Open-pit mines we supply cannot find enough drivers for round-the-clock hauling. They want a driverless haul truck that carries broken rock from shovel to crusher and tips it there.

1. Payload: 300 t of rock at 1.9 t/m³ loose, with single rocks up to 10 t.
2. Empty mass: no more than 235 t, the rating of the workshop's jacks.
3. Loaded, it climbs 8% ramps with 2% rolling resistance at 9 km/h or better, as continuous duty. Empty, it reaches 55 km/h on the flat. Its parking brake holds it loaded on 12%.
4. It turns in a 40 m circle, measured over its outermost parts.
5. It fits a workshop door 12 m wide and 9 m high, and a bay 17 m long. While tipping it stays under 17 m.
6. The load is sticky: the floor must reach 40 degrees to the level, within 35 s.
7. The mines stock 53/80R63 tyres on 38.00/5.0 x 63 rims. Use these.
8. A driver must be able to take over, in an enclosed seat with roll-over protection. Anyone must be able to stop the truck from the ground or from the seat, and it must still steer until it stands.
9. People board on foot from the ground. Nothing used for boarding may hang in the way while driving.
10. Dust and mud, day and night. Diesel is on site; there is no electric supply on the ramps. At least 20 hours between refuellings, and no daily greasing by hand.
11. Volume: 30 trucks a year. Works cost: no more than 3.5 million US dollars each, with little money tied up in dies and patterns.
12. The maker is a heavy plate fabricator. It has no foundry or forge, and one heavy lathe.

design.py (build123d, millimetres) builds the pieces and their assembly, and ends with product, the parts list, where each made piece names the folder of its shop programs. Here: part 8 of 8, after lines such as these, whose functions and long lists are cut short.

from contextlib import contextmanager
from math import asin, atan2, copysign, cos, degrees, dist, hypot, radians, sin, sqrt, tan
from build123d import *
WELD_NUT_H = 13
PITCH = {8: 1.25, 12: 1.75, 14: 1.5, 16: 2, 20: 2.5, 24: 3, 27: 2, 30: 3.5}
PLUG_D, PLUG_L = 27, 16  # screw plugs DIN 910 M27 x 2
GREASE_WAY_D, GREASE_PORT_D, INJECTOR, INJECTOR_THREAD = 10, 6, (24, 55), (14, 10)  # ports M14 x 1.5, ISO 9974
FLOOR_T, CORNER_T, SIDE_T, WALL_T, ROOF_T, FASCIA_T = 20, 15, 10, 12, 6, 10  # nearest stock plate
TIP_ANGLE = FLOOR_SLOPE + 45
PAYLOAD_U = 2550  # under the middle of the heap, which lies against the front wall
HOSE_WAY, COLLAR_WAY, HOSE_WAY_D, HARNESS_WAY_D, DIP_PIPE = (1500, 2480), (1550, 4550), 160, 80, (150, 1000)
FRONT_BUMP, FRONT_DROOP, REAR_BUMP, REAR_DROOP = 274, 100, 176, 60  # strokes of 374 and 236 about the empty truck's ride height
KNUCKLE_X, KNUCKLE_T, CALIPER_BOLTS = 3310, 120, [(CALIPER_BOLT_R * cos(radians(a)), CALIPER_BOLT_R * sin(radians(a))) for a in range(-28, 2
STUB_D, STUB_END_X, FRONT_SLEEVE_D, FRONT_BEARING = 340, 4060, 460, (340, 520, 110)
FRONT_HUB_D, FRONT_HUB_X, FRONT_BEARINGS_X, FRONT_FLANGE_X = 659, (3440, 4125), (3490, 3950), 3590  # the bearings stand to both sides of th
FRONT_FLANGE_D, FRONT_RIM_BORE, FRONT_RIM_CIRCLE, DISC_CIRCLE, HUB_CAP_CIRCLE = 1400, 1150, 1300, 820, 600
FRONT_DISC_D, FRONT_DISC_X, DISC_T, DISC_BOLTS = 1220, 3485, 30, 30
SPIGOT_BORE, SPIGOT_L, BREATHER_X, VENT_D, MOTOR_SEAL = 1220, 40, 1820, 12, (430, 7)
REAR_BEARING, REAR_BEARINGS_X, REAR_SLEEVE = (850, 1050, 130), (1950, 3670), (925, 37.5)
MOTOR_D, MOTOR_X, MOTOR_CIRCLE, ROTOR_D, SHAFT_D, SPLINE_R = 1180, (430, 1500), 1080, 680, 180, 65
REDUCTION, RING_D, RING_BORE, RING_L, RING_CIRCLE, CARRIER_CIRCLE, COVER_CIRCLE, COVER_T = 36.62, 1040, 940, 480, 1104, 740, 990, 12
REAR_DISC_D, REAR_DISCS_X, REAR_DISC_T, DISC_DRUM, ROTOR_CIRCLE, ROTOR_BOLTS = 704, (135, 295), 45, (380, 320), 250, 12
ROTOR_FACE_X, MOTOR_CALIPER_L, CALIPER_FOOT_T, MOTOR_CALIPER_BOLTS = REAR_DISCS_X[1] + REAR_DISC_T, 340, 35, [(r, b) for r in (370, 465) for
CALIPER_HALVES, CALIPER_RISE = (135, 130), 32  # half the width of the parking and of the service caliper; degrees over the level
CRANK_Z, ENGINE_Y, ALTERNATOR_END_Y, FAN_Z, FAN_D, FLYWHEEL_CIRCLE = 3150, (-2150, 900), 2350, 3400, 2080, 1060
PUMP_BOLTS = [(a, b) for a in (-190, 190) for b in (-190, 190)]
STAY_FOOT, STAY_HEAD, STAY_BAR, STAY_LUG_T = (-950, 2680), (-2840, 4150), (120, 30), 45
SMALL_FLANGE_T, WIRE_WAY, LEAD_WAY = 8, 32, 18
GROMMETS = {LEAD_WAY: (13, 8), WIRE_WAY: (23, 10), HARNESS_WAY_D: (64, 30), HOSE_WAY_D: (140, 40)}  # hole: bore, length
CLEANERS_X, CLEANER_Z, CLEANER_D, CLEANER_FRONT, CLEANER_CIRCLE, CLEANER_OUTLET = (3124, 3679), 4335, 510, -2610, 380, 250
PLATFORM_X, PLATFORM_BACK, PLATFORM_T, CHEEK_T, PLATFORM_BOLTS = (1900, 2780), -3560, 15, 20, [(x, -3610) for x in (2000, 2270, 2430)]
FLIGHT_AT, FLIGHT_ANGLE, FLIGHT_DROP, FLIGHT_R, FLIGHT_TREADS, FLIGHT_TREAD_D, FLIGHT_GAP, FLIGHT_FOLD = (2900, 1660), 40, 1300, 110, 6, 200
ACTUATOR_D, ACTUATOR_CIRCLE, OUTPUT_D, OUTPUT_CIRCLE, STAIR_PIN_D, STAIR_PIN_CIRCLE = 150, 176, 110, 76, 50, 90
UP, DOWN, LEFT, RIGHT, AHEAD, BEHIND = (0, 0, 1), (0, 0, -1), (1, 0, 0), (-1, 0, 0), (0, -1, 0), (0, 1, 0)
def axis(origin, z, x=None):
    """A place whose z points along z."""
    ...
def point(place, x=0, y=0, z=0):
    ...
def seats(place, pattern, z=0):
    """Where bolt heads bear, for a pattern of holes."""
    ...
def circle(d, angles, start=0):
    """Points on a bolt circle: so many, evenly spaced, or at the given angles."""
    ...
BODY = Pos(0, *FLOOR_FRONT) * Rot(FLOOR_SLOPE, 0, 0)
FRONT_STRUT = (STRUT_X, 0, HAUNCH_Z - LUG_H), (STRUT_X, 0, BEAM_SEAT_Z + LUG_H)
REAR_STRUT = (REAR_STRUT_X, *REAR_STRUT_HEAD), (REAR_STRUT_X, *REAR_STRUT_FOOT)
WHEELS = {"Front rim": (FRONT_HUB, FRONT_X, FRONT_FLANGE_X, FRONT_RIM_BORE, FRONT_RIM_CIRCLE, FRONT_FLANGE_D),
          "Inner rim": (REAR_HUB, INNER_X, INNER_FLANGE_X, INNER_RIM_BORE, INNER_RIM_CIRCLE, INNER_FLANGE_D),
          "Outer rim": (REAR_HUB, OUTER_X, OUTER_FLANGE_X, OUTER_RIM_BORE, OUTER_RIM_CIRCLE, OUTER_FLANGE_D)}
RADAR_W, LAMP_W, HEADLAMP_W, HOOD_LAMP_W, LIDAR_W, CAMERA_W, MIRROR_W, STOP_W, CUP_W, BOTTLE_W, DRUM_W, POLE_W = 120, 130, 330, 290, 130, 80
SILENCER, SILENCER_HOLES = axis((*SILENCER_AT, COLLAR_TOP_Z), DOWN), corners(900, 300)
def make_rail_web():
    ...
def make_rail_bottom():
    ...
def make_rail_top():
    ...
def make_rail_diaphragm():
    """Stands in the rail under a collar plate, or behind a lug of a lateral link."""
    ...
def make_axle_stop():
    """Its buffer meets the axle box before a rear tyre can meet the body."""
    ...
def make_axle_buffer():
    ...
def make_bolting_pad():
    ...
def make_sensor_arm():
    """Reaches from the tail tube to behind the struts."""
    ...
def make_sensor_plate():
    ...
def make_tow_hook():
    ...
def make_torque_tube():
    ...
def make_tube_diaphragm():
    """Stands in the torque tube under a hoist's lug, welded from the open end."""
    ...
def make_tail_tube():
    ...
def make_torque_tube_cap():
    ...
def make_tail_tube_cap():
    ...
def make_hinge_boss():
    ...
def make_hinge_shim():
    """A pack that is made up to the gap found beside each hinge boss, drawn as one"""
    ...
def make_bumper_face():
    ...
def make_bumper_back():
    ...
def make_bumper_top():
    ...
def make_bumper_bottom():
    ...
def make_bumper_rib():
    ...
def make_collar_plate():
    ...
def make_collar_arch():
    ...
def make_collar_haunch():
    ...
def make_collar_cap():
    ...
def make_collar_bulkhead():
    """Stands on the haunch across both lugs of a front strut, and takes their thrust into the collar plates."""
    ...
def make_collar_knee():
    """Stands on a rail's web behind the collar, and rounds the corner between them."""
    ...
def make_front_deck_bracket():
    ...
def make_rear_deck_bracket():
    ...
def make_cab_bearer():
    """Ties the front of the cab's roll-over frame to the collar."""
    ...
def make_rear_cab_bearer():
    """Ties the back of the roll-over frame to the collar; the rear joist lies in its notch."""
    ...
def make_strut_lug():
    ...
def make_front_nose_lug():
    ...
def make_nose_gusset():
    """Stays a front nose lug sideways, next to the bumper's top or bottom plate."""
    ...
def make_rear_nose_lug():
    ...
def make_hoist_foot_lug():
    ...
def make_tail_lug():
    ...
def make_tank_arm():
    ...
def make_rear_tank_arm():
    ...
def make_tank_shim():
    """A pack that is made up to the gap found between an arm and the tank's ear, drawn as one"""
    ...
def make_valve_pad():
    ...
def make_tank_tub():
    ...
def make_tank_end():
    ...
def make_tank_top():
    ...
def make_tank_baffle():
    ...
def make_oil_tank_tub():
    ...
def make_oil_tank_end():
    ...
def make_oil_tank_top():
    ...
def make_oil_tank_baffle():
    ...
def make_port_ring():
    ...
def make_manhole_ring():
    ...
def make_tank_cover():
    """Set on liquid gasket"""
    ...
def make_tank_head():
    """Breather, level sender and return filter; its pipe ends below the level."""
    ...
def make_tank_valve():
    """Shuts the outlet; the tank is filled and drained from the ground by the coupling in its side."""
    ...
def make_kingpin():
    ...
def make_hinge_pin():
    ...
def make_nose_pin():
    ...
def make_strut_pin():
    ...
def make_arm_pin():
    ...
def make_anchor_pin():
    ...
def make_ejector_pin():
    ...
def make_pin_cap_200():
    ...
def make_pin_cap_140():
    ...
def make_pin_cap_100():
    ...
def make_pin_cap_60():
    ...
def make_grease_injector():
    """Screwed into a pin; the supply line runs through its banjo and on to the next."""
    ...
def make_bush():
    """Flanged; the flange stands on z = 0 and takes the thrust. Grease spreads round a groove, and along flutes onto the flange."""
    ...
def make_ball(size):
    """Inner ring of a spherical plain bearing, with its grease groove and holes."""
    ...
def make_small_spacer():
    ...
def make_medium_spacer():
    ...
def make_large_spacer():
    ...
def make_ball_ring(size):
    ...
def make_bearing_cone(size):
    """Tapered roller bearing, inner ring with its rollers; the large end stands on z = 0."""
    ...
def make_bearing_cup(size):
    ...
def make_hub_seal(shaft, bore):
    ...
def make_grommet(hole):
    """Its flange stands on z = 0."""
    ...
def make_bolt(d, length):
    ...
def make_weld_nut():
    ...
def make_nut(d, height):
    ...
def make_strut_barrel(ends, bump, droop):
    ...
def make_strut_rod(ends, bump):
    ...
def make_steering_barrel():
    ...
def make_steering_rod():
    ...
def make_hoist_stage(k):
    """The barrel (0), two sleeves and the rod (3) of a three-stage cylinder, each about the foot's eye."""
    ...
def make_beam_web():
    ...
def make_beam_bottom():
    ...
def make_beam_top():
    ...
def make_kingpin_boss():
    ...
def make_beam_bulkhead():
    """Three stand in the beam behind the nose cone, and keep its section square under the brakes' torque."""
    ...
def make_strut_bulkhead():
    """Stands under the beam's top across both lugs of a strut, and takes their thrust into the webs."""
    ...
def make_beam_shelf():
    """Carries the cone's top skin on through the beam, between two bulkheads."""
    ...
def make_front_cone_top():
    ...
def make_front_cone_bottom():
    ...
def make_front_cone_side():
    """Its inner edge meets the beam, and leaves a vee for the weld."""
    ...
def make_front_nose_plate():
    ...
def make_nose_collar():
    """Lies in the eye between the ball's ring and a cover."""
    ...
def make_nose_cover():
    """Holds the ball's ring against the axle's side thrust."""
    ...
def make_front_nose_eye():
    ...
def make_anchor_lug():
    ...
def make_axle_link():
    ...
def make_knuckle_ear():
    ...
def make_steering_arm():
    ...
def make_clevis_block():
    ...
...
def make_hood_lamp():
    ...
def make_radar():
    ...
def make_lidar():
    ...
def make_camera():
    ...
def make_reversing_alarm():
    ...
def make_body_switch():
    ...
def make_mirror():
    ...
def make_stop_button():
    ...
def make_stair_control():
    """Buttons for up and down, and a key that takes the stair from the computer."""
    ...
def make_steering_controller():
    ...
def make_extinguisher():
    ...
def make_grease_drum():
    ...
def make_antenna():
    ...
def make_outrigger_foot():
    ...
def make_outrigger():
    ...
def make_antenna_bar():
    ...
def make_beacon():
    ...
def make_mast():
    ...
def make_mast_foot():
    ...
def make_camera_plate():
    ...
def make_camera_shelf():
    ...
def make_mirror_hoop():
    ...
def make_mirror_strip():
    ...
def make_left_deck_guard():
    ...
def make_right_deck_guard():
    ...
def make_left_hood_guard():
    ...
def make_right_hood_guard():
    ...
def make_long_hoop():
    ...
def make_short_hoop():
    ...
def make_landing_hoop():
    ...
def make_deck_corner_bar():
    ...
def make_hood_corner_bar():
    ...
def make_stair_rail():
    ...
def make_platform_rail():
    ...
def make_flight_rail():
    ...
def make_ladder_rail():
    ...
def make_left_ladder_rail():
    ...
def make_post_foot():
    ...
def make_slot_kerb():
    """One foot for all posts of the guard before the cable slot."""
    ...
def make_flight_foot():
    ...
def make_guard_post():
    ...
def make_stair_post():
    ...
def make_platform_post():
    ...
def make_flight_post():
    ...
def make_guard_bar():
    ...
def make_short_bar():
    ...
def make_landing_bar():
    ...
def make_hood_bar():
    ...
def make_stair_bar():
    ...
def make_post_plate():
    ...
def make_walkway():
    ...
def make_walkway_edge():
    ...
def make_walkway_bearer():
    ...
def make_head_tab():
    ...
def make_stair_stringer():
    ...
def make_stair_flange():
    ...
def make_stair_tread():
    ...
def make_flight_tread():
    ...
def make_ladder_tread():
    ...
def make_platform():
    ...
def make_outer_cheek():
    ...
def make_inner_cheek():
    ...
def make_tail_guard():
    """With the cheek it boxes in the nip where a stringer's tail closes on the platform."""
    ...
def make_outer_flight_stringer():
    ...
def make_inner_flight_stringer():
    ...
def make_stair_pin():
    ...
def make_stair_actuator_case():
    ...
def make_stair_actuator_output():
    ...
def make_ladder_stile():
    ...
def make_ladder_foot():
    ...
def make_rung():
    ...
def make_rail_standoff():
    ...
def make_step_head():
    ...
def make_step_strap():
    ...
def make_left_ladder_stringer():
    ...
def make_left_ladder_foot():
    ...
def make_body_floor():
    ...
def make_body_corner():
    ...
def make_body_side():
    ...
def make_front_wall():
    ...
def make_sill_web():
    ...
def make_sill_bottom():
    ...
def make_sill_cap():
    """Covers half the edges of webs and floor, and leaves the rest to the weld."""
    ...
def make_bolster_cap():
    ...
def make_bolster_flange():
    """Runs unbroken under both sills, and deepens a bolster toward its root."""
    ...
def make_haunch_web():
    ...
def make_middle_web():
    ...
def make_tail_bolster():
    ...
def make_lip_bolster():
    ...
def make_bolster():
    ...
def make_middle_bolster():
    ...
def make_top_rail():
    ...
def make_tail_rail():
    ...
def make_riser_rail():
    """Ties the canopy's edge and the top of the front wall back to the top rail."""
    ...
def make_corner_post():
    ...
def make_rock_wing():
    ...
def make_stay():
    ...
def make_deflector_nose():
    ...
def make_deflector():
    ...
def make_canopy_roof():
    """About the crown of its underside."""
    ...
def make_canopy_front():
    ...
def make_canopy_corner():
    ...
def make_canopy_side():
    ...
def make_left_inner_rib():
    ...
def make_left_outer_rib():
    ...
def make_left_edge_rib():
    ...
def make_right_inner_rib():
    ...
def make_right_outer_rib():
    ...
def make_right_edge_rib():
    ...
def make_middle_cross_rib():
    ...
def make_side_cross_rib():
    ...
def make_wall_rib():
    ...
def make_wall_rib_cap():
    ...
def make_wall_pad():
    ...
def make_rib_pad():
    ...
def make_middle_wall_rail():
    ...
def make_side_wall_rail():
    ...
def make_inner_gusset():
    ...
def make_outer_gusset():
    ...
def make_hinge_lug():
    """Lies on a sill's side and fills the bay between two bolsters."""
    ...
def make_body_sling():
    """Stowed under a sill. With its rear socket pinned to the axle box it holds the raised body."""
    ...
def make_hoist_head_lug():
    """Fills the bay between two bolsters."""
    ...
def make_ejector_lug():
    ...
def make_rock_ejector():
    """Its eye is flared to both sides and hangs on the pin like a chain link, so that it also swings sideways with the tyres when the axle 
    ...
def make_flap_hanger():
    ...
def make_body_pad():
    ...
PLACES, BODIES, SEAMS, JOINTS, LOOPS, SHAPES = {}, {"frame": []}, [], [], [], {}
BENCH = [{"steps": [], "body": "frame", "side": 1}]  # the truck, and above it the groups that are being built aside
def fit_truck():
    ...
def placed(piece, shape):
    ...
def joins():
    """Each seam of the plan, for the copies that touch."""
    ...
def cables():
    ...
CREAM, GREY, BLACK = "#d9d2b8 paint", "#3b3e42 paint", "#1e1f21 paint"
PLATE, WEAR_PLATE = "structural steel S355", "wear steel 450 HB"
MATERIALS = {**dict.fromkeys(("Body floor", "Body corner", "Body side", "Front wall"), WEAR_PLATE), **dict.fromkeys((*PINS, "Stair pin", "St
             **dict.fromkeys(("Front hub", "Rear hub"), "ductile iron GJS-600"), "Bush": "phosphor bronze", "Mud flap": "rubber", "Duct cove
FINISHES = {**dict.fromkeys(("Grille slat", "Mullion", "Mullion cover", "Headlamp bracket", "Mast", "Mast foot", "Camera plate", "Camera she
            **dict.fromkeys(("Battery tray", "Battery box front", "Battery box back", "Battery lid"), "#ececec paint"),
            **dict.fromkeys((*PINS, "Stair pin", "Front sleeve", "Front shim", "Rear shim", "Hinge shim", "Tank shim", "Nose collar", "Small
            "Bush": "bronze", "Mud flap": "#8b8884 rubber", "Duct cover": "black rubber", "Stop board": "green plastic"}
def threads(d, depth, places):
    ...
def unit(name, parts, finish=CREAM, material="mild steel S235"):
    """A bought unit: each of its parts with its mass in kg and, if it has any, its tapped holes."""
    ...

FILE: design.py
def bought():
    under, plug = axis((0, 0, 0), DOWN), [{**thread, "male": True} for thread in threads(PLUG_D, PLUG_L, [Location()])]
    wheels = {**unit("wheel: tyre 53/80R63 E-4 on a five-piece rim 38.00/5.0 x 63", [(rim, 1700) for rim in WHEELS], "#8f8a80 paint"),
              **unit("wheel: tyre 53/80R63 E-4 on a five-piece rim 38.00/5.0 x 63", [("Tyre", 3900)], "#4d4844 rubber", "rubber")}
    return {
        **wheels,
        **unit("spherical plain bearing GEH 100 ES", [("Small ball", 3.7), ("Small ball ring", 2.4)], "steel", "bearing steel 100Cr6"),
        **unit("spherical plain bearing GEH 140 ES", [("Medium ball", 11), ("Medium ball ring", 8)], "steel", "bearing steel 100Cr6"),
        **unit("spherical plain bearing GEH 200 ES", [("Large ball", 26), ("Large ball ring", 21)], "steel", "bearing steel 100Cr6"),
        **unit("tapered roller bearing 340 x 520 x 110", [("Front bearing cone", 32), ("Front bearing cup", 48)], "steel", "bearing steel 100Cr6"),
        **unit("tapered roller bearing 850 x 1050 x 130", [("Rear bearing cone", 100), ("Rear bearing cup", 140)], "steel", "bearing steel 100Cr6"),
        **unit("hub seal 460 x 520 x 35", [("Front seal", 5)], "black rubber", "rubber NBR"),
        **unit("hub seal 925 x 1050 x 35", [("Rear seal", 14)], "black rubber", "rubber NBR"),
        **unit("nitrogen-over-oil front strut, bore 350, stroke 374", [("Front strut barrel", 560), ("Front strut rod", 480)]),
        **unit("two-stage nitrogen-over-oil rear strut, bore 350, stroke 236, 90 shorter at 1 MN than at 0.15 MN", [("Rear strut barrel", 480), ("Rear strut rod", 420)]),
        **unit("hydraulic steering cylinder 160/100 x 1205, 19 MPa, with stroke sensor", [("Steering barrel", 190), ("Steering rod", 150)]),
        **unit("three-stage double-acting hydraulic hoist cylinder 350/290/230 x 3390, 18 MPa",
               [("Hoist barrel", 430), ("Hoist first stage", 255), ("Hoist second stage", 210), ("Hoist rod", 310)]),
        **unit("hydraulic rotary actuator 3 kN m, 180 degrees, with holding valve, two end switches and pressure sensors",
               [("Stair actuator case", 22), ("Stair actuator output", 14, threads(12, 25, seats(axis((0, 0, -CHEEK_T - FLIGHT_GAP), DOWN), circle(OUTPUT_CIRCLE, 8))))], BLACK),
        **unit("AC traction motor 950 kW 1400 V, 3500 rpm, 22 kN m peak, with shaft seal, speed pickup and temperature sensors",
               [("Motor stator", 2800, threads(30, 60, seats(Pos(0, 0, MOTOR_L), circle(MOTOR_CIRCLE, 8))) + threads(24, 45, MOTOR_CALIPER_SEATS)),
                ("Motor rotor", 1400, threads(20, 45, seats(axis((0, 0, ROTOR_FACE_X - MOTOR_X[0]), DOWN), circle(ROTOR_CIRCLE, ROTOR_BOLTS))))], GREY),
        **unit("two-stage planetary reducer 36.62:1, 800 kN m",
               [("Reducer carrier", 1500), ("Reducer ring", 1100, threads(16, 32, seats(Pos(0, 0, RING_L), circle(COVER_CIRCLE, 12)))), ("Sun shaft", 300)]),
        **unit("brake disc 1220 x 30", [("Front disc", 280, threads(24, 45, seats(Pos(0, 0, FRONT_FLANGE_X - FRONT_DISC_X), circle(DISC_CIRCLE, DISC_BOLTS))))], "steel", "cast iron"),
        **unit("hydraulic brake caliper, 17 MPa", [("Front caliper", 75, threads(30, 45, seats(under, CALIPER_BOLTS)))], BLACK),
        **unit("twin brake disc 704 x 45, ground and balanced for 4000 rpm", [("Rear disc", 260)], "steel", "alloy steel 42CrMo4"),
        **unit("spring-applied parking caliper for a twin disc, 21 kN m", [("Rear caliper", 125)], BLACK),
        **unit("hydraulic service caliper for a twin disc, 22 kN m at 17 MPa, worked at 15.5 MPa", [("Service caliper", 110)], BLACK),
        **unit("screw plug DIN 910 M27 x 2 with sealing ring", [("Oil plug", 0.15, plug)], "zinc steel"),
        **unit("single-line grease injector M14 x 1.5 with banjo tee, 1 cm3 a shot",
               [("Grease injector", 0.15, [{**thread, "male": True} for thread in threads(*INJECTOR_THREAD, [Location()])])], "zinc steel"),
        **unit("gearbox breather M27 x 2", [("Breather", 0.25, plug)], "zinc steel"),
        **unit("piston accumulator 95 l, 21 MPa, on its brackets", [("Steering accumulator", 420)], BLACK),
        **unit("V16 diesel engine 2014 kW at 1900 rpm, with fan, two starters and 28 V 260 A charging alternator",
               [("Engine", 9400, threads(20, 45, seats(axis((0, ENGINE_Y[1], 0), BEHIND), circle(FLYWHEEL_CIRCLE, 12, 15)))), ("Fan", 200)], GREY),
        **unit("traction alternator 1900 kW", [("Alternator", 4000, threads(20, 45, seats(axis((0, ALTERNATOR_END_Y, 0), BEHIND), PUMP_BOLTS)))], GREY),
        **unit("triple hydraulic pump, 1018 + 275 l/min", [("Pumps", 320)], BLACK),
        **unit("radiator with fan shroud", [("Radiator", 2500, threads(24, STAY_LUG_T, RADIATOR_LUGS) + threads(8, 20, SHROUD_SEATS))], BLACK),
        **unit("half fan guard for the radiator's shroud, wire mesh 12", [("Fan guard", 12)], BLACK),
        **unit("half of a centre-bonded rubber mount 150 x 30 with steel sleeve and washer, 25 kN", [("Engine mount", 2)], "black rubber", "rubber CR"),
        **unit("hydraulic valve block for hoist, steering, brakes and stair, 24 V, with relief valves, steering flow amplifier, anti-compound shuttle valve and two brake accumulators",
               [("Valve block", 450)], BLACK),
        **unit("insulated exhaust silencer", [("Silencer", 180, threads(12, 20, seats(under, SILENCER_HOLES)))], GREY),
        **unit("tank head with gasket, pressure breather, return filter and level sender", [("Tank head", 50)], BLACK),
        **unit("tank outlet valve DN 125 with gasket and fast-fill coupling", [("Tank valve", 28)], BLACK),
        **unit("air cleaner 510, two-stage", [("Air cleaner", 45, threads(12, 30, seats(under, circle(CLEANER_CIRCLE, 4, 45))))]),
        **unit("dust cup with unloader valve", [("Dust cup", 6)]),
        **unit("drive cabinet: rectifier, 1800 V link, two IGBT inverters 1200 A, choppers, earth-fault relay, two stop contactors, 24 V fuses, network switch", [("Drive cabinet", 3200)]),
        **unit("retarding grid box 4026 kW with fan", [("Grid box", 2300)]),
        **unit("cooling blower 75 kW", [("Blower", 520)], GREY),
        **unit("battery set 24 V, four 12 V 200 Ah with isolator and main fuse", [("Batteries", 240)], "black plastic", "PP"),
        **unit("rubber body pad on a steel plate", [("Body pad", 22)], "black rubber", "rubber NR"),
        **unit("rubber buffer on a steel plate", [("Axle buffer", 4.6)], "black rubber", "rubber NR"),
        **unit("wire rope sling 28 mm with closed sockets, breaking load 550 kN", [("Body sling", 20)], "zinc steel"),
        **unit("reversing alarm 24 V 12 W", [("Reversing alarm", 0.8)], "black plastic", "PA6-GF30"),
        **unit("flat inductive proximity switch 24 V, 25 mm range", [("Body switch", 0.3)], BLACK),
        **unit("LED lamp 24 V 30 W", [("Lamp", 1.5)], "#55585c plastic", "PC"),
        **unit("triple LED headlamp 24 V 140 W", [("Headlamp", 5)], "#2a2b2d plastic", "PC"),
        **unit("twin LED work lamp 24 V 100 W", [("Hood lamp", 5)], "#2a2b2d plastic", "PC"),
        **unit("radar 77 GHz, 24 V 6 W", [("Radar", 0.6)], "#3b3e42 plastic", "PBT-GF30"),
        **unit("lidar 24 V 25 W", [("Lidar", 2.5)], GREY, "aluminium 6061-T6"),
        **unit("camera 24 V 5 W", [("Camera", 0.9)], BLACK, "aluminium 6061-T6"),
        **unit("satellite antenna on its stand", [("Antenna", 1.5)], "#ececec paint", "aluminium 6061-T6"),
        **unit("mode lamp column 24 V 15 W with radio aerial", [("Beacon", 6)], GREY, "aluminium 6061-T6"),
        **unit("mirror", [("Mirror", 5)], "black plastic", "ABS"),
        **unit("emergency stop button, two break contacts", [("Stop button", 0.5)], "#c0281e plastic", "PC"),
        **unit("fire extinguisher 8 kg in its holder", [("Extinguisher", 13)], "#c0281e paint"),
        **unit("grease drum with single-line pump, 24 V 120 W", [("Grease drum", 95)], "#b9bdc2 paint"),
        **unit("suspension seat", [("Seat", 45)], BLACK),
        **unit("console with stop button and hydrostatic steering unit", [("Console", 80)], BLACK),
        **unit("steering safety controller 24 V 60 W, with inertial unit and standby battery 7 Ah", [("Steering controller", 9)], BLACK, "aluminium 6061-T6"),
        **unit("control station 24 V, two hold-to-run buttons and a key switch", [("Stair control", 0.6)], "black plastic", "PC"),
        **unit("autonomy computer with inertial unit, 24 V 400 W", [("Computer", 18)], BLACK, "aluminium 6061-T6"),
        **unit("friction hinge with a stop at 100 degrees", [("Hinge wall leaf", 0.8), ("Hinge door leaf", 0.7)], BLACK),
        **unit("quarter-turn door latch with detent, worked from both sides", [("Latch case", 0.5), ("Latch lever", 1.2)], BLACK),
        **unit("door seal, EPDM foam strip 18 x 10", [("Door seal", 0.15)], "black rubber", "foam"),
        **{piece: entry for hole in GROMMETS for piece, entry in unit(f"rubber grommet for a hole of {hole}", [(f"Grommet {hole}", hole ** 2 / 1e5)], "black rubber", "rubber EPDM").items()},
        **unit("laminated glass 8 mm", [("Windscreen", 22)], "clear", "glass"),
        **unit("toughened glass 8 mm", [("Side window", 12.5)], "clear", "glass"),
        **unit("weld nut DIN 929 M16", [("Weld nut", 0.03, threads(16, WELD_NUT_H, [Pos(0, 0, WELD_NUT_H)]))], "steel"),
        "Motor seal": {"bought": "ORING {}x{}".format(*MOTOR_SEAL)}, "Standoff": {"bought": f"STANDOFF M3x{STANDOFF_L}"}, "Board screw": {"bought": "ISO7045 M3x6"}}


def pieces():
    table = bought()
    for piece in PLACES:
        kind, _, size = piece.partition(" M")
        if kind == "Bolt" and size.startswith(("30", "24x110")):
            d, length = map(int, size.split("x"))
            table[piece] = {"bought": f"hexagon bolt M{size} 10.9", "finish": "zinc steel", "material": "bolt steel 23MnB4",
                            "threads": [{"male": True, "d": d, "pitch": PITCH[d], "from": (0, 0, 0), "to": (0, 0, -length)}]}
        elif kind in ("Bolt", "Nut"):
            table[piece] = {"bought": f"{'ISO4017' if kind == 'Bolt' else 'ISO4032'} M{size}"}
        elif piece not in table:
            table[piece] = {"folder": piece.lower().replace(" ", "_"), "material": MATERIALS.get(piece, PLATE), "finish": FINISHES.get(piece, CREAM)}
    return table


if __name__ == "__main__":
    fit_truck()
    assembly = Compound(children=[
        *placed("Rail bottom", make_rail_bottom()),  # Rail bottom
        *placed("Rail top", make_rail_top()),  # Rail top
        *placed("Rail web", make_rail_web()),  # Rail web
        *placed("Axle stop", make_axle_stop()),  # Axle stop
        *placed("Hinge boss", make_hinge_boss()),  # Hinge boss
        *placed("Rail diaphragm", make_rail_diaphragm()),  # Rail diaphragm
        *placed("Torque tube", make_torque_tube()),  # Torque tube
        *placed("Tube diaphragm", make_tube_diaphragm()),  # Tube diaphragm
        *placed("Tail tube", make_tail_tube()),  # Tail tube
        *placed("Torque tube cap", make_torque_tube_cap()),  # Torque tube cap
        *placed("Tail tube cap", make_tail_tube_cap()),  # Tail tube cap
        *placed("Bumper back", make_bumper_back()),  # Bumper back
        *placed("Bumper bottom", make_bumper_bottom()),  # Bumper bottom
        *placed("Bumper rib", make_bumper_rib()),  # Bumper rib
        *placed("Bumper face", make_bumper_face()),  # Bumper face
        *placed("Bumper top", make_bumper_top()),  # Bumper top
        *placed("Collar plate", make_collar_plate()),  # Collar plate
        *placed("Collar arch", make_collar_arch()),  # Collar arch
        *placed("Collar haunch", make_collar_haunch()),  # Collar haunch
        *placed("Collar cap", make_collar_cap()),  # Collar cap
        *placed("Collar bulkhead", make_collar_bulkhead()),  # Collar bulkhead
        *placed("Collar knee", make_collar_knee()),  # Collar knee
        *placed("Front deck bracket", make_front_deck_bracket()),  # Front deck bracket
        *placed("Rear deck bracket", make_rear_deck_bracket()),  # Rear deck bracket
        *placed("Strut lug", make_strut_lug()),  # Strut lug
        *placed("Front nose lug", make_front_nose_lug()),  # Front nose lug
        *placed("Rear nose lug", make_rear_nose_lug()),  # Rear nose lug
        *placed("Valve pad", make_valve_pad()),  # Valve pad
        *placed("Hoist foot lug", make_hoist_foot_lug()),  # Hoist foot lug
        *placed("Tail lug", make_tail_lug()),  # Tail lug
        *placed("Tank arm", make_tank_arm()),  # Tank arm
        *placed("Rear tank arm", make_rear_tank_arm()),  # Rear tank arm
        *placed("Tank shim", make_tank_shim()),  # Tank shim
        *placed("Nose gusset", make_nose_gusset()),  # Nose gusset
        *placed("Bolting pad", make_bolting_pad()),  # Bolting pad
        *placed("Cab bearer", make_cab_bearer()),  # Cab bearer
        *placed("Rear cab bearer", make_rear_cab_bearer()),  # Rear cab bearer
        *placed("Sensor arm", make_sensor_arm()),  # Sensor arm
        *placed("Sensor plate", make_sensor_plate()),  # Sensor plate
        *placed("Tow hook", make_tow_hook()),  # Tow hook
        *placed("Axle buffer", make_axle_buffer()),  # Axle buffer
        *placed("Steering accumulator", make_steering_accumulator()),  # Steering accumulator
        *placed("Reversing alarm", make_reversing_alarm()),  # Reversing alarm
        *placed("Bush", make_bush()),  # Bush
        *placed("Body pad", make_body_pad()),  # Body pad
        *placed("Grommet 80", make_grommet(HARNESS_WAY_D)),  # Grommet 80
        *placed("Grommet 160", make_grommet(HOSE_WAY_D)),  # Grommet 160
        *placed("Body switch", make_body_switch()),  # Body switch
        *placed("Lamp", make_lamp(LAMP_W, 110, 1)),  # Lamp
        *placed("Valve block", make_valve_block()),  # Valve block
        *placed("Axle link", make_axle_link()),  # Axle link
        *placed("Medium ball ring", make_ball_ring("medium")),  # Medium ball ring
        *placed("Medium ball", make_ball("medium")),  # Medium ball
        *placed("Medium spacer", make_medium_spacer()),  # Medium spacer
        *placed("Strut pin", make_strut_pin()),  # Strut pin
        *placed("Grease injector", make_grease_injector()),  # Grease injector
        *placed("Pin cap 140", make_pin_cap_140()),  # Pin cap 140
        *placed("Front strut barrel", make_strut_barrel(FRONT_STRUT, FRONT_BUMP, FRONT_DROOP)),  # Front strut barrel
        *placed("Front strut rod", make_strut_rod(FRONT_STRUT, FRONT_BUMP)),  # Front strut rod
        *placed("Beam web", make_beam_web()),  # Beam web
        *placed("Beam bottom", make_beam_bottom()),  # Beam bottom
        *placed("Beam top", make_beam_top()),  # Beam top
        *placed("Beam bulkhead", make_beam_bulkhead()),  # Beam bulkhead
        *placed("Strut bulkhead", make_strut_bulkhead()),  # Strut bulkhead
        *placed("Beam shelf", make_beam_shelf()),  # Beam shelf
        *placed("Front cone bottom", make_front_cone_bottom()),  # Front cone bottom
        *placed("Front cone side", make_front_cone_side()),  # Front cone side
        *placed("Front cone top", make_front_cone_top()),  # Front cone top
        *placed("Front nose plate", make_front_nose_plate()),  # Front nose plate
        *placed("Front nose eye", make_front_nose_eye()),  # Front nose eye
        *placed("Kingpin boss", make_kingpin_boss()),  # Kingpin boss
        *placed("Anchor lug", make_anchor_lug()),  # Anchor lug
        *placed("Large ball ring", make_ball_ring("large")),  # Large ball ring
        *placed("Large ball", make_ball("large")),  # Large ball
        *placed("Large spacer", make_large_spacer()),  # Large spacer
        *placed("Nose collar", make_nose_collar()),  # Nose collar
        *placed("Nose cover", make_nose_cover()),  # Nose cover
        *placed("Stub axle", make_stub_axle()),  # Stub axle
        *placed("Front sleeve", make_front_sleeve()),  # Front sleeve
        *placed("Knuckle ear", make_knuckle_ear()),  # Knuckle ear
        *placed("Steering arm", make_steering_arm()),  # Steering arm
        *placed("Clevis block", make_clevis_block()),  # Clevis block
        *placed("Clevis cheek", make_clevis_cheek()),  # Clevis cheek
        *placed("Kingpin", make_kingpin()),  # Kingpin
        *placed("Pin cap 200", make_pin_cap_200()),  # Pin cap 200
        *placed("Front hub", make_front_hub()),  # Front hub
        *placed("Front disc", make_front_disc()),  # Front disc
        *placed("Front bearing cup", make_bearing_cup(FRONT_BEARING)),  # Front bearing cup
        *placed("Front bearing cone", make_bearing_cone(FRONT_BEARING)),  # Front bearing cone
        *placed("Front seal", make_hub_seal(FRONT_SLEEVE_D, FRONT_BEARING[1])),  # Front seal
        *placed("Front shim", make_front_shim()),  # Front shim
        *placed("Retainer", make_retainer()),  # Retainer
        *placed("Front caliper", make_front_caliper()),  # Front caliper
        *placed("Hub cap", make_hub_cap()),  # Hub cap
        *placed("Oil plug", make_oil_plug()),  # Oil plug
        *placed("Tie tube", make_tie_tube()),  # Tie tube
        *placed("Tie plug", make_tie_plug()),  # Tie plug
        *placed("Tie eye", make_tie_eye()),  # Tie eye
        *placed("Tie cover", make_tie_cover()),  # Tie cover
        *placed("Small ball ring", make_ball_ring("small")),  # Small ball ring
        *placed("Small ball", make_ball("small")),  # Small ball
        *placed("Small spacer", make_small_spacer()),  # Small spacer
        *placed("Steering barrel", make_steering_barrel()),  # Steering barrel
        *placed("Steering rod", make_steering_rod()),  # Steering rod
        *placed("Anchor pin", make_anchor_pin()),  # Anchor pin
        *placed("Pin cap 100", make_pin_cap_100()),  # Pin cap 100
        *placed("Arm pin", make_arm_pin()),  # Arm pin
        *placed("Nose pin", make_nose_pin()),  # Nose pin
        *placed("Rear strut barrel", make_strut_barrel(REAR_STRUT, REAR_BUMP, REAR_DROOP)),  # Rear strut barrel
        *placed("Rear strut rod", make_strut_rod(REAR_STRUT, REAR_BUMP)),  # Rear strut rod
        *placed("Axle shell", make_axle_shell()),  # Axle shell
        *placed("Axle frame", make_axle_frame()),  # Axle frame
        *placed("Axle flange", make_axle_flange()),  # Axle flange
        *placed("Rear cone side", make_rear_cone_side()),  # Rear cone side
        *placed("Rear cone gusset", make_rear_cone_gusset()),  # Rear cone gusset
        *placed("Axle lug", make_axle_lug()),  # Axle lug
        *placed("Sling lug", make_sling_lug()),  # Sling lug
        *placed("Rear cone top", make_rear_cone_top()),  # Rear cone top
        *placed("Rear cone rib", make_rear_cone_rib()),  # Rear cone rib
        *placed("Rear cone bottom", make_rear_cone_bottom()),  # Rear cone bottom
        *placed("Rear nose plate", make_rear_nose_plate()),  # Rear nose plate
        *placed("Rear nose eye", make_rear_nose_eye()),  # Rear nose eye
        *placed("Duct cover", make_duct_cover()),  # Duct cover
        *placed("Spindle flange", make_spindle_flange()),  # Spindle flange
        *placed("Spindle", make_spindle()),  # Spindle
        *placed("Spindle bulkhead", make_spindle_bulkhead()),  # Spindle bulkhead

        *placed("Spindle nose", make_spindle_nose()),  # Spindle nose
        *placed("Rear sleeve", make_rear_sleeve()),  # Rear sleeve
        *placed("Spindle spigot", make_spindle_spigot()),  # Spindle spigot
        *placed("Breather", make_breather()),  # Breather
        *placed("Motor stator", make_motor_stator()),  # Motor stator
        *placed("Motor rotor", make_motor_rotor()),  # Motor rotor
        *placed("Motor seal", make_motor_seal()),  # Motor seal
        *placed("Rear disc", make_rear_disc()),  # Rear disc
        *placed("Rear caliper", make_rear_caliper(CALIPER_HALVES[0])),  # Rear caliper
        *placed("Service caliper", make_rear_caliper(CALIPER_HALVES[1])),  # Service caliper
        *placed("Rear hub", make_rear_hub()),  # Rear hub
        *placed("Rear bearing cup", make_bearing_cup(REAR_BEARING)),  # Rear bearing cup
        *placed("Rear bearing cone", make_bearing_cone(REAR_BEARING)),  # Rear bearing cone
        *placed("Rear seal", make_hub_seal(REAR_SLEEVE[0], REAR_BEARING[1])),  # Rear seal
        *placed("Rear shim", make_rear_shim()),  # Rear shim
        *placed("Reducer carrier", make_reducer_carrier()),  # Reducer carrier
        *placed("Reducer ring", make_reducer_ring()),  # Reducer ring
        *placed("Sun shaft", make_sun_shaft()),  # Sun shaft
        *placed("Drive cover", make_drive_cover()),  # Drive cover
        *placed("Axle hatch", make_axle_hatch()),  # Axle hatch
        *placed("Engine", make_engine()),  # Engine
        *placed("Fan", make_fan()),  # Fan
        *placed("Fan guard", make_fan_guard()),  # Fan guard
        *placed("Engine mount", make_engine_mount()),  # Engine mount
        *placed("Alternator", make_alternator()),  # Alternator
        *placed("Pumps", make_pumps()),  # Pumps
        *placed("Radiator", make_radiator()),  # Radiator
        *placed("Radiator stay", make_radiator_stay()),  # Radiator stay
        *placed("Locker tray", make_locker_tray()),  # Locker tray
        *placed("Locker side", make_locker_side()),  # Locker side
        *placed("Locker lid", make_locker_lid()),  # Locker lid
        *placed("Hood top", make_hood_top()),  # Hood top
        *placed("Hood cap", make_hood_cap()),  # Hood cap
        *placed("Left hood side", make_left_hood_side()),  # Left hood side
        *placed("Hood foot", make_hood_foot()),  # Hood foot
        *placed("Right hood side", make_right_hood_side()),  # Right hood side
        *placed("Grille slat", make_grille_slat()),  # Grille slat
        *placed("Mullion", make_mullion()),  # Mullion
        *placed("Mullion cover", make_mullion_cover()),  # Mullion cover
        *placed("Headlamp bracket", make_headlamp_bracket()),  # Headlamp bracket
        *placed("Weld nut", make_weld_nut()),  # Weld nut
        *placed("Post foot", make_post_foot()),  # Post foot
        *placed("Guard post", make_guard_post()),  # Guard post
        *placed("Hood bar", make_hood_bar()),  # Hood bar
        *placed("Hood corner bar", make_hood_corner_bar()),  # Hood corner bar
        *placed("Left hood guard", make_left_hood_guard()),  # Left hood guard
        *placed("Right hood guard", make_right_hood_guard()),  # Right hood guard
        *placed("Headlamp", make_lamp(HEADLAMP_W, 130, 3)),  # Headlamp
        *placed("Grommet 18", make_grommet(LEAD_WAY)),  # Grommet 18
        *placed("Hood lamp", make_hood_lamp()),  # Hood lamp
        *placed("Radar", make_radar()),  # Radar
        *placed("Stop button", make_stop_button()),  # Stop button
        *placed("Stair control", make_stair_control()),  # Stair control
        *placed("Grease drum", make_grease_drum()),  # Grease drum
        *placed("Deck plate", make_deck_plate()),  # Deck plate
        *placed("Deck fascia", make_deck_fascia()),  # Deck fascia
        *placed("Deck joist", make_deck_joist()),  # Deck joist
        *placed("Left fender", make_left_fender()),  # Left fender
        *placed("Fender gusset", make_fender_gusset()),  # Fender gusset
        *placed("Dust box lid", make_dust_box_lid()),  # Dust box lid
        *placed("Dust box floor", make_dust_box_floor()),  # Dust box floor
        *placed("Dust box", make_dust_box()),  # Dust box
        *placed("Guard bar", make_guard_bar()),  # Guard bar
        *placed("Deck corner bar", make_deck_corner_bar()),  # Deck corner bar
        *placed("Left deck guard", make_left_deck_guard()),  # Left deck guard
        *placed("Long hoop", make_long_hoop()),  # Long hoop
        *placed("Right fender", make_right_fender()),  # Right fender
        *placed("Right deck guard", make_right_deck_guard()),  # Right deck guard
        *placed("Slot kerb", make_slot_kerb()),  # Slot kerb
        *placed("Short hoop", make_short_hoop()),  # Short hoop
        *placed("Short bar", make_short_bar()),  # Short bar
        *placed("Drive cabinet", make_drive_cabinet()),  # Drive cabinet
        *placed("Grid box", make_grid_box()),  # Grid box
        *placed("Blower", make_blower()),  # Blower
        *placed("Silencer", make_silencer()),  # Silencer
        *placed("Cab floor", make_cab_floor()),  # Cab floor
        *placed("Cab post", make_cab_post()),  # Cab post
        *placed("Cab cross beam", make_cab_cross_beam()),  # Cab cross beam
        *placed("Cab roof beam", make_cab_roof_beam()),  # Cab roof beam
        *placed("Cab front", make_cab_front()),  # Cab front
        *placed("Cab back", make_cab_back()),  # Cab back
        *placed("Cab side", make_cab_side()),  # Cab side
        *placed("Cab door side", make_cab_door_side()),  # Cab door side
        *placed("Cab roof", make_cab_roof()),  # Cab roof
        *placed("Cab band", make_cab_band()),  # Cab band
        *placed("Relay tray", make_relay_tray()),  # Relay tray
        *placed("Standoff", make_standoff()),  # Standoff
        *placed("Stop board", make_stop_board()),  # Stop board
        *placed("Board screw", make_board_screw()),  # Board screw
        *placed("Relay cover", make_relay_cover()),  # Relay cover
        *placed("Computer", make_computer()),  # Computer
        *placed("Steering controller", make_steering_controller()),  # Steering controller
        *placed("Seat", make_seat()),  # Seat
        *placed("Console", make_console()),  # Console
        *placed("Door seal", make_door_seal()),  # Door seal
        *placed("Cab door", make_cab_door()),  # Cab door
        *placed("Hinge wall leaf", make_hinge_wall_leaf()),  # Hinge wall leaf
        *placed("Hinge door leaf", make_hinge_door_leaf()),  # Hinge door leaf
        *placed("Latch lever", make_latch_lever()),  # Latch lever
        *placed("Latch case", make_latch_case()),  # Latch case
        *placed("Windscreen", make_pane(SCREEN_X)),  # Windscreen
        *placed("Side window", make_pane(SIDE_PANES_Y[0])),  # Side window
        *placed("Air cleaner", make_air_cleaner()),  # Air cleaner
        *placed("Dust cup", make_dust_cup()),  # Dust cup
        *placed("Marker board", make_marker_board()),  # Marker board
        *placed("Mud flap", make_mud_flap()),  # Mud flap
        *placed("Flap strap", make_flap_strap()),  # Flap strap
        *placed("Lidar", make_lidar()),  # Lidar
        *placed("Mast foot", make_mast_foot()),  # Mast foot
        *placed("Mast", make_mast()),  # Mast
        *placed("Mirror hoop", make_mirror_hoop()),  # Mirror hoop
        *placed("Mirror strip", make_mirror_strip()),  # Mirror strip
        *placed("Mirror", make_mirror()),  # Mirror
        *placed("Camera plate", make_camera_plate()),  # Camera plate
        *placed("Camera shelf", make_camera_shelf()),  # Camera shelf
        *placed("Camera", make_camera()),  # Camera
        *placed("Battery tray", make_battery_tray()),  # Battery tray
        *placed("Battery box back", make_battery_box_back()),  # Battery box back
        *placed("Battery box front", make_battery_box_front()),  # Battery box front
        *placed("Batteries", make_batteries()),  # Batteries
        *placed("Grommet 32", make_grommet(WIRE_WAY)),  # Grommet 32
        *placed("Battery lid", make_battery_lid()),  # Battery lid
        *placed("Extinguisher", make_extinguisher()),  # Extinguisher
        *placed("Outrigger foot", make_outrigger_foot()),  # Outrigger foot
        *placed("Outrigger", make_outrigger()),  # Outrigger
        *placed("Antenna bar", make_antenna_bar()),  # Antenna bar
        *placed("Antenna", make_antenna()),  # Antenna
        *placed("Beacon", make_beacon()),  # Beacon
        *placed("Left ladder foot", make_left_ladder_foot()),  # Left ladder foot
        *placed("Left ladder stringer", make_left_ladder_stringer()),  # Left ladder stringer
        *placed("Ladder tread", make_ladder_tread()),  # Ladder tread
        *placed("Head tab", make_head_tab()),  # Head tab
        *placed("Left ladder rail", make_left_ladder_rail()),  # Left ladder rail
        *placed("Platform", make_platform()),  # Platform
        *placed("Stair stringer", make_stair_stringer()),  # Stair stringer
        *placed("Stair flange", make_stair_flange()),  # Stair flange
        *placed("Stair tread", make_stair_tread()),  # Stair tread
        *placed("Walkway bearer", make_walkway_bearer()),  # Walkway bearer
        *placed("Walkway edge", make_walkway_edge()),  # Walkway edge
        *placed("Walkway", make_walkway()),  # Walkway
        *placed("Outer cheek", make_outer_cheek()),  # Outer cheek
        *placed("Inner cheek", make_inner_cheek()),  # Inner cheek
        *placed("Tail guard", make_tail_guard()),  # Tail guard
        *placed("Post plate", make_post_plate()),  # Post plate
        *placed("Stair post", make_stair_post()),  # Stair post
        *placed("Stair bar", make_stair_bar()),  # Stair bar
        *placed("Stair rail", make_stair_rail()),  # Stair rail
        *placed("Platform rail", make_platform_rail()),  # Platform rail
        *placed("Platform post", make_platform_post()),  # Platform post
        *placed("Landing hoop", make_landing_hoop()),  # Landing hoop
        *placed("Landing bar", make_landing_bar()),  # Landing bar
        *placed("Ladder stile", make_ladder_stile()),  # Ladder stile
        *placed("Ladder foot", make_ladder_foot()),  # Ladder foot
        *placed("Rung", make_rung()),  # Rung
        *placed("Rail standoff", make_rail_standoff()),  # Rail standoff
        *placed("Ladder rail", make_ladder_rail()),  # Ladder rail
        *placed("Step head", make_step_head()),  # Step head
        *placed("Step strap", make_step_strap()),  # Step strap
        *placed("Outer flight stringer", make_outer_flight_stringer()),  # Outer flight stringer
        *placed("Flight tread", make_flight_tread()),  # Flight tread
        *placed("Inner flight stringer", make_inner_flight_stringer()),  # Inner flight stringer
        *placed("Flight foot", make_flight_foot()),  # Flight foot
        *placed("Flight post", make_flight_post()),  # Flight post
        *placed("Flight rail", make_flight_rail()),  # Flight rail
        *placed("Stair pin", make_stair_pin()),  # Stair pin
        *placed("Stair actuator case", make_stair_actuator_case()),  # Stair actuator case
        *placed("Stair actuator output", make_stair_actuator_output()),  # Stair actuator output
        *placed("Hoist barrel", make_hoist_stage(0)),  # Hoist barrel
        *placed("Hoist first stage", make_hoist_stage(1)),  # Hoist first stage
        *placed("Hoist second stage", make_hoist_stage(2)),  # Hoist second stage
        *placed("Hoist rod", make_hoist_stage(3)),  # Hoist rod
        *placed("Tank tub", make_tank_tub()),  # Tank tub
        *placed("Tank top", make_tank_top()),  # Tank top
        *placed("Tank end", make_tank_end()),  # Tank end
        *placed("Tank baffle", make_tank_baffle()),  # Tank baffle
        *placed("Oil tank tub", make_oil_tank_tub()),  # Oil tank tub
        *placed("Oil tank top", make_oil_tank_top()),  # Oil tank top
        *placed("Oil tank end", make_oil_tank_end()),  # Oil tank end
        *placed("Oil tank baffle", make_oil_tank_baffle()),  # Oil tank baffle
        *placed("Port ring", make_port_ring()),  # Port ring
        *placed("Manhole ring", make_manhole_ring()),  # Manhole ring
        *placed("Tank cover", make_tank_cover()),  # Tank cover
        *placed("Tank valve", make_tank_valve()),  # Tank valve
        *placed("Tank head", make_tank_head()),  # Tank head
        *placed("Body floor", make_body_floor()),  # Body floor
        *placed("Middle bolster", make_middle_bolster()),  # Middle bolster
        *placed("Sill web", make_sill_web()),  # Sill web
        *placed("Sill bottom", make_sill_bottom()),  # Sill bottom
        *placed("Tail bolster", make_tail_bolster()),  # Tail bolster
        *placed("Lip bolster", make_lip_bolster()),  # Lip bolster
        *placed("Haunch web", make_haunch_web()),  # Haunch web
        *placed("Middle web", make_middle_web()),  # Middle web
        *placed("Bolster flange", make_bolster_flange()),  # Bolster flange
        *placed("Sill cap", make_sill_cap()),  # Sill cap
        *placed("Bolster cap", make_bolster_cap()),  # Bolster cap
        *placed("Body corner", make_body_corner()),  # Body corner
        *placed("Body side", make_body_side()),  # Body side
        *placed("Bolster", make_bolster()),  # Bolster
        *placed("Corner post", make_corner_post()),  # Corner post
        *placed("Top rail", make_top_rail()),  # Top rail
        *placed("Tail rail", make_tail_rail()),  # Tail rail
        *placed("Riser rail", make_riser_rail()),  # Riser rail
        *placed("Rock wing", make_rock_wing()),  # Rock wing
        *placed("Stay", make_stay()),  # Stay
        *placed("Hinge lug", make_hinge_lug()),  # Hinge lug
        *placed("Hoist head lug", make_hoist_head_lug()),  # Hoist head lug
        *placed("Ejector lug", make_ejector_lug()),  # Ejector lug
        *placed("Flap hanger", make_flap_hanger()),  # Flap hanger
        *placed("Front wall", make_front_wall()),  # Front wall
        *placed("Wall rib", make_wall_rib()),  # Wall rib
        *placed("Wall rib cap", make_wall_rib_cap()),  # Wall rib cap
        *placed("Wall pad", make_wall_pad()),  # Wall pad
        *placed("Rib pad", make_rib_pad()),  # Rib pad
        *placed("Middle wall rail", make_middle_wall_rail()),  # Middle wall rail
        *placed("Side wall rail", make_side_wall_rail()),  # Side wall rail
        *placed("Inner gusset", make_inner_gusset()),  # Inner gusset
        *placed("Outer gusset", make_outer_gusset()),  # Outer gusset
        *placed("Left inner rib", make_left_inner_rib()),  # Left inner rib
        *placed("Left outer rib", make_left_outer_rib()),  # Left outer rib
        *placed("Left edge rib", make_left_edge_rib()),  # Left edge rib
        *placed("Side cross rib", make_side_cross_rib()),  # Side cross rib
        *placed("Right inner rib", make_right_inner_rib()),  # Right inner rib
        *placed("Right outer rib", make_right_outer_rib()),  # Right outer rib
        *placed("Right edge rib", make_right_edge_rib()),  # Right edge rib
        *placed("Middle cross rib", make_middle_cross_rib()),  # Middle cross rib
        *placed("Canopy roof", make_canopy_roof()),  # Canopy roof
        *placed("Canopy front", make_canopy_front()),  # Canopy front
        *placed("Canopy corner", make_canopy_corner()),  # Canopy corner
        *placed("Canopy side", make_canopy_side()),  # Canopy side
        *placed("Deflector", make_deflector()),  # Deflector
        *placed("Deflector nose", make_deflector_nose()),  # Deflector nose
        *placed("Rock ejector", make_rock_ejector()),  # Rock ejector
        *placed("Ejector pin", make_ejector_pin()),  # Ejector pin
        *placed("Pin cap 60", make_pin_cap_60()),  # Pin cap 60
        *placed("Body sling", make_body_sling()),  # Body sling
        *placed("Hinge shim", make_hinge_shim()),  # Hinge shim
        *placed("Hinge pin", make_hinge_pin()),  # Hinge pin
        *placed("Tyre", make_tyre()),  # Tyre
        *placed("Front rim", make_rim("Front rim")),  # Front rim
        *placed("Inner rim", make_rim("Inner rim")),  # Inner rim
        *placed("Outer rim", make_rim("Outer rim")),  # Outer rim
        *placed("Bolt M8x10", make_bolt(8, 10)),  # Bolt M8x10
        *placed("Bolt M8x12", make_bolt(8, 12)),  # Bolt M8x12
        *placed("Bolt M8x16", make_bolt(8, 16)),  # Bolt M8x16
        *placed("Bolt M8x20", make_bolt(8, 20)),  # Bolt M8x20
        *placed("Bolt M12x16", make_bolt(12, 16)),  # Bolt M12x16
        *placed("Bolt M12x20", make_bolt(12, 20)),  # Bolt M12x20
        *placed("Bolt M12x25", make_bolt(12, 25)),  # Bolt M12x25
        *placed("Bolt M12x30", make_bolt(12, 30)),  # Bolt M12x30
        *placed("Bolt M12x35", make_bolt(12, 35)),  # Bolt M12x35
        *placed("Bolt M12x40", make_bolt(12, 40)),  # Bolt M12x40
        *placed("Bolt M16x30", make_bolt(16, 30)),  # Bolt M16x30
        *placed("Bolt M16x35", make_bolt(16, 35)),  # Bolt M16x35
        *placed("Bolt M16x40", make_bolt(16, 40)),  # Bolt M16x40
        *placed("Bolt M16x50", make_bolt(16, 50)),  # Bolt M16x50
        *placed("Bolt M20x40", make_bolt(20, 40)),  # Bolt M20x40
        *placed("Bolt M20x50", make_bolt(20, 50)),  # Bolt M20x50
        *placed("Bolt M20x60", make_bolt(20, 60)),  # Bolt M20x60
        *placed("Bolt M24x35", make_bolt(24, 35)),  # Bolt M24x35
        *placed("Bolt M24x70", make_bolt(24, 70)),  # Bolt M24x70
        *placed("Bolt M24x110", make_bolt(24, 110)),  # Bolt M24x110
        *placed("Bolt M30x60", make_bolt(30, 60)),  # Bolt M30x60
        *placed("Bolt M30x100", make_bolt(30, 100)),  # Bolt M30x100
        *placed("Bolt M30x110", make_bolt(30, 110)),  # Bolt M30x110
        *placed("Bolt M30x160", make_bolt(30, 160)),  # Bolt M30x160
        *placed("Bolt M30x240", make_bolt(30, 240)),  # Bolt M30x240
        *placed("Bolt M30x280", make_bolt(30, 280)),  # Bolt M30x280
        *placed("Nut M8", make_nut(8, 6.8)),  # Nut M8
        *placed("Nut M12", make_nut(12, 10.8)),  # Nut M12
        *placed("Nut M16", make_nut(16, 14.8)),  # Nut M16
        *placed("Nut M20", make_nut(20, 18)),  # Nut M20
    ])
    SIDES = (("left", 1), ("right", 2))
    product = {
        "name": "Driverless diesel-electric haul truck, 300 t",
        "yearly": 30,
        "pieces": pieces(),
        "bodies": BODIES,
        "joins": joins(),  # each pane lies on a bead of glue, which isn't drawn
        "joints": JOINTS,
        "loops": LOOPS,
        "couples": [{"follows": f"{hand} rotor", "drive": f"{hand} rear wheel", "ratio": -REDUCTION, "between": [f"Sun shaft-{k}", f"Reducer ring-{k}"], "unit": True} for hand, k in SIDES],
        "stops": [{"joint": "boarding stair", "at": 0, "between": ["Outer flight stringer-1", "Platform-1"]}],
        "rolls": {"along": AHEAD, "wheels": [[f"{hand} front wheel", f"Tyre-{3 * k - 2}"] for hand, k in SIDES] + [[f"{hand} rear wheel", f"Tyre-{3 * k - 1}", f"Tyre-{3 * k}"] for hand, k in SIDES]},
        "drives": [*[{"joint": f"{hand} rear wheel", "by": [f"Motor stator-{k}", f"Motor rotor-{k}"], "rated": 450e3, "peak": 770e3, "speed": 570, "brake": True} for hand, k in SIDES],
                   {"joint": "left steer", "by": ["Steering barrel-1", "Steering rod-1"], "rated": 210e3, "peak": 730e3, "speed": 6.5},
                   {"joint": "tip", "by": ["Hoist barrel-1", "Hoist first stage-1"], "rated": 11e6, "peak": 11.8e6, "speed": 1.9, "brake": True},
                   {"joint": "boarding stair", "by": ["Stair actuator case-1", "Stair actuator output-1"], "rated": 3000, "peak": 3000, "speed": 15, "brake": True}],
        "tools": [{"on": "Body floor-1", "at": tuple(point(BODY, 0, PAYLOAD_U, FLOOR_T)), "payload_kg": 300e3}],
        # Supply rails:
        #   1800 V DC link, 1100 A: alternator (two cores a phase) to the rectifier in the drive cabinet. Its two inverters (1200 A) feed the wheel motors (two cores
        #     of 240 mm2 a phase, 470 A a core at full retarding, and a signal cable for speed and temperatures); its choppers feed the grids (2240 A on three pairs), its
        #     auxiliary inverter the blower (four cores). Alternator, motors and grid box each have their own earth to the cabinet, which is bolted to the deck.
        #   24 V, 260 A: batteries and charging alternator to the cabinet's fuses; from there the starters, tail lamps, reversing alarm, the rear lidar, radar and
        #     camera (which reach the computer by the cabinet's network switch), tank senders, body switches, grease pump, computer, steering controller and stop relays.
        #     The console's switches hang on the computer.
        #   24 V, 40 A run rail, behind two contactors in series in the cabinet: the inverters' gate drives, the alternator's field, the engine's controller with
        #     its fuel valve and starter relays, and the valve block's hoist, stair and brake solenoids.
        #   24 V, 5 A steering rail, from the steering controller and its standby battery, which no stop cuts: the steering solenoids and the cylinders' stroke sensors, by
        #     a lead of their own to the valve block. When the computer or the supply fails, the controller steers along the last path that it was given until the truck
        #     stands. The cab's wheel needs no current: its steering unit works the flow amplifier from the steering accumulators, and overrides the solenoids (ISO 5010).
        #   24 V, 30 A from the computer's outputs: front lidars, radars and cameras, antennas, mode lamp and all other lamps, the stair's control station, and its
        #     actuator's end switches and pressure sensors. The stair moves while a button at its foot is held, or when the left lidar sees it clear; a load of more than
        #     20 kg on it stops it. The truck drives off only with the stair's upper switch made.
        #   Stop loop, 24 V: ground button, console button and the computer's watchdog in series hold two relays on the stop board, and each relay one of the
        #     contactors. Either cuts the run rail and so the wheel motors, the hoist and the stair: the engine and its pumps stop, the link discharges into the grids, the
        #     valves of hoist and stair spring shut and hold, and the service brake valves fall open to their accumulators. Service pressure holds the parking calipers
        #     off through the shuttle valve, so that a disc never takes both; their springs close them as it is let off at rest. Steering ends when the truck stands.
        #   Oil: right tank's outlet, pumps (18 and 19 MPa), valve block, from there two hoses to each hoist, steering cylinder and the stair's actuator, four to the
        #     console's steering unit and one to each caliper and steering accumulator, and back to the tank. Fuel: left tank to the engine and back.
        #   Air, 5.7 m3/s at 6 kPa: blower to each motor by a hose of 300, and out by the slots of the axle's hatch.
        #   Grease: the drum's pump feeds one line through the injectors, one in a pin for each bearing or bush; the tees of its branches are left out
        "cables": cables(),
        "order": BENCH[0]["steps"],
        "show": [{"move": {"boarding stair": FLIGHT_FOLD}, "seconds": 0.9},
                 {"move": {"roll": 4000, "left steer": 30, "front axle.lean": -0.25, "front axle.turn": 0}, "seconds": 1.2}, {"move": {"roll": 0, "left steer": 0, "front axle.lean": 0}, "seconds": 1.2},
                 {"move": {"tip": TIP_ANGLE, **{f"{hand} rock ejector.turn": TIP_ANGLE for hand, _ in SIDES}}, "seconds": 1.7},
                 {"move": {"tip": 0, **{f"{hand} rock ejector.turn": 0 for hand, _ in SIDES}}, "seconds": 1.2}],
        "carries": [{"on": ["Body floor-1"], "newtons": 300e3 * 9.81}],
        "spec": {"grams": 210e6},
    }
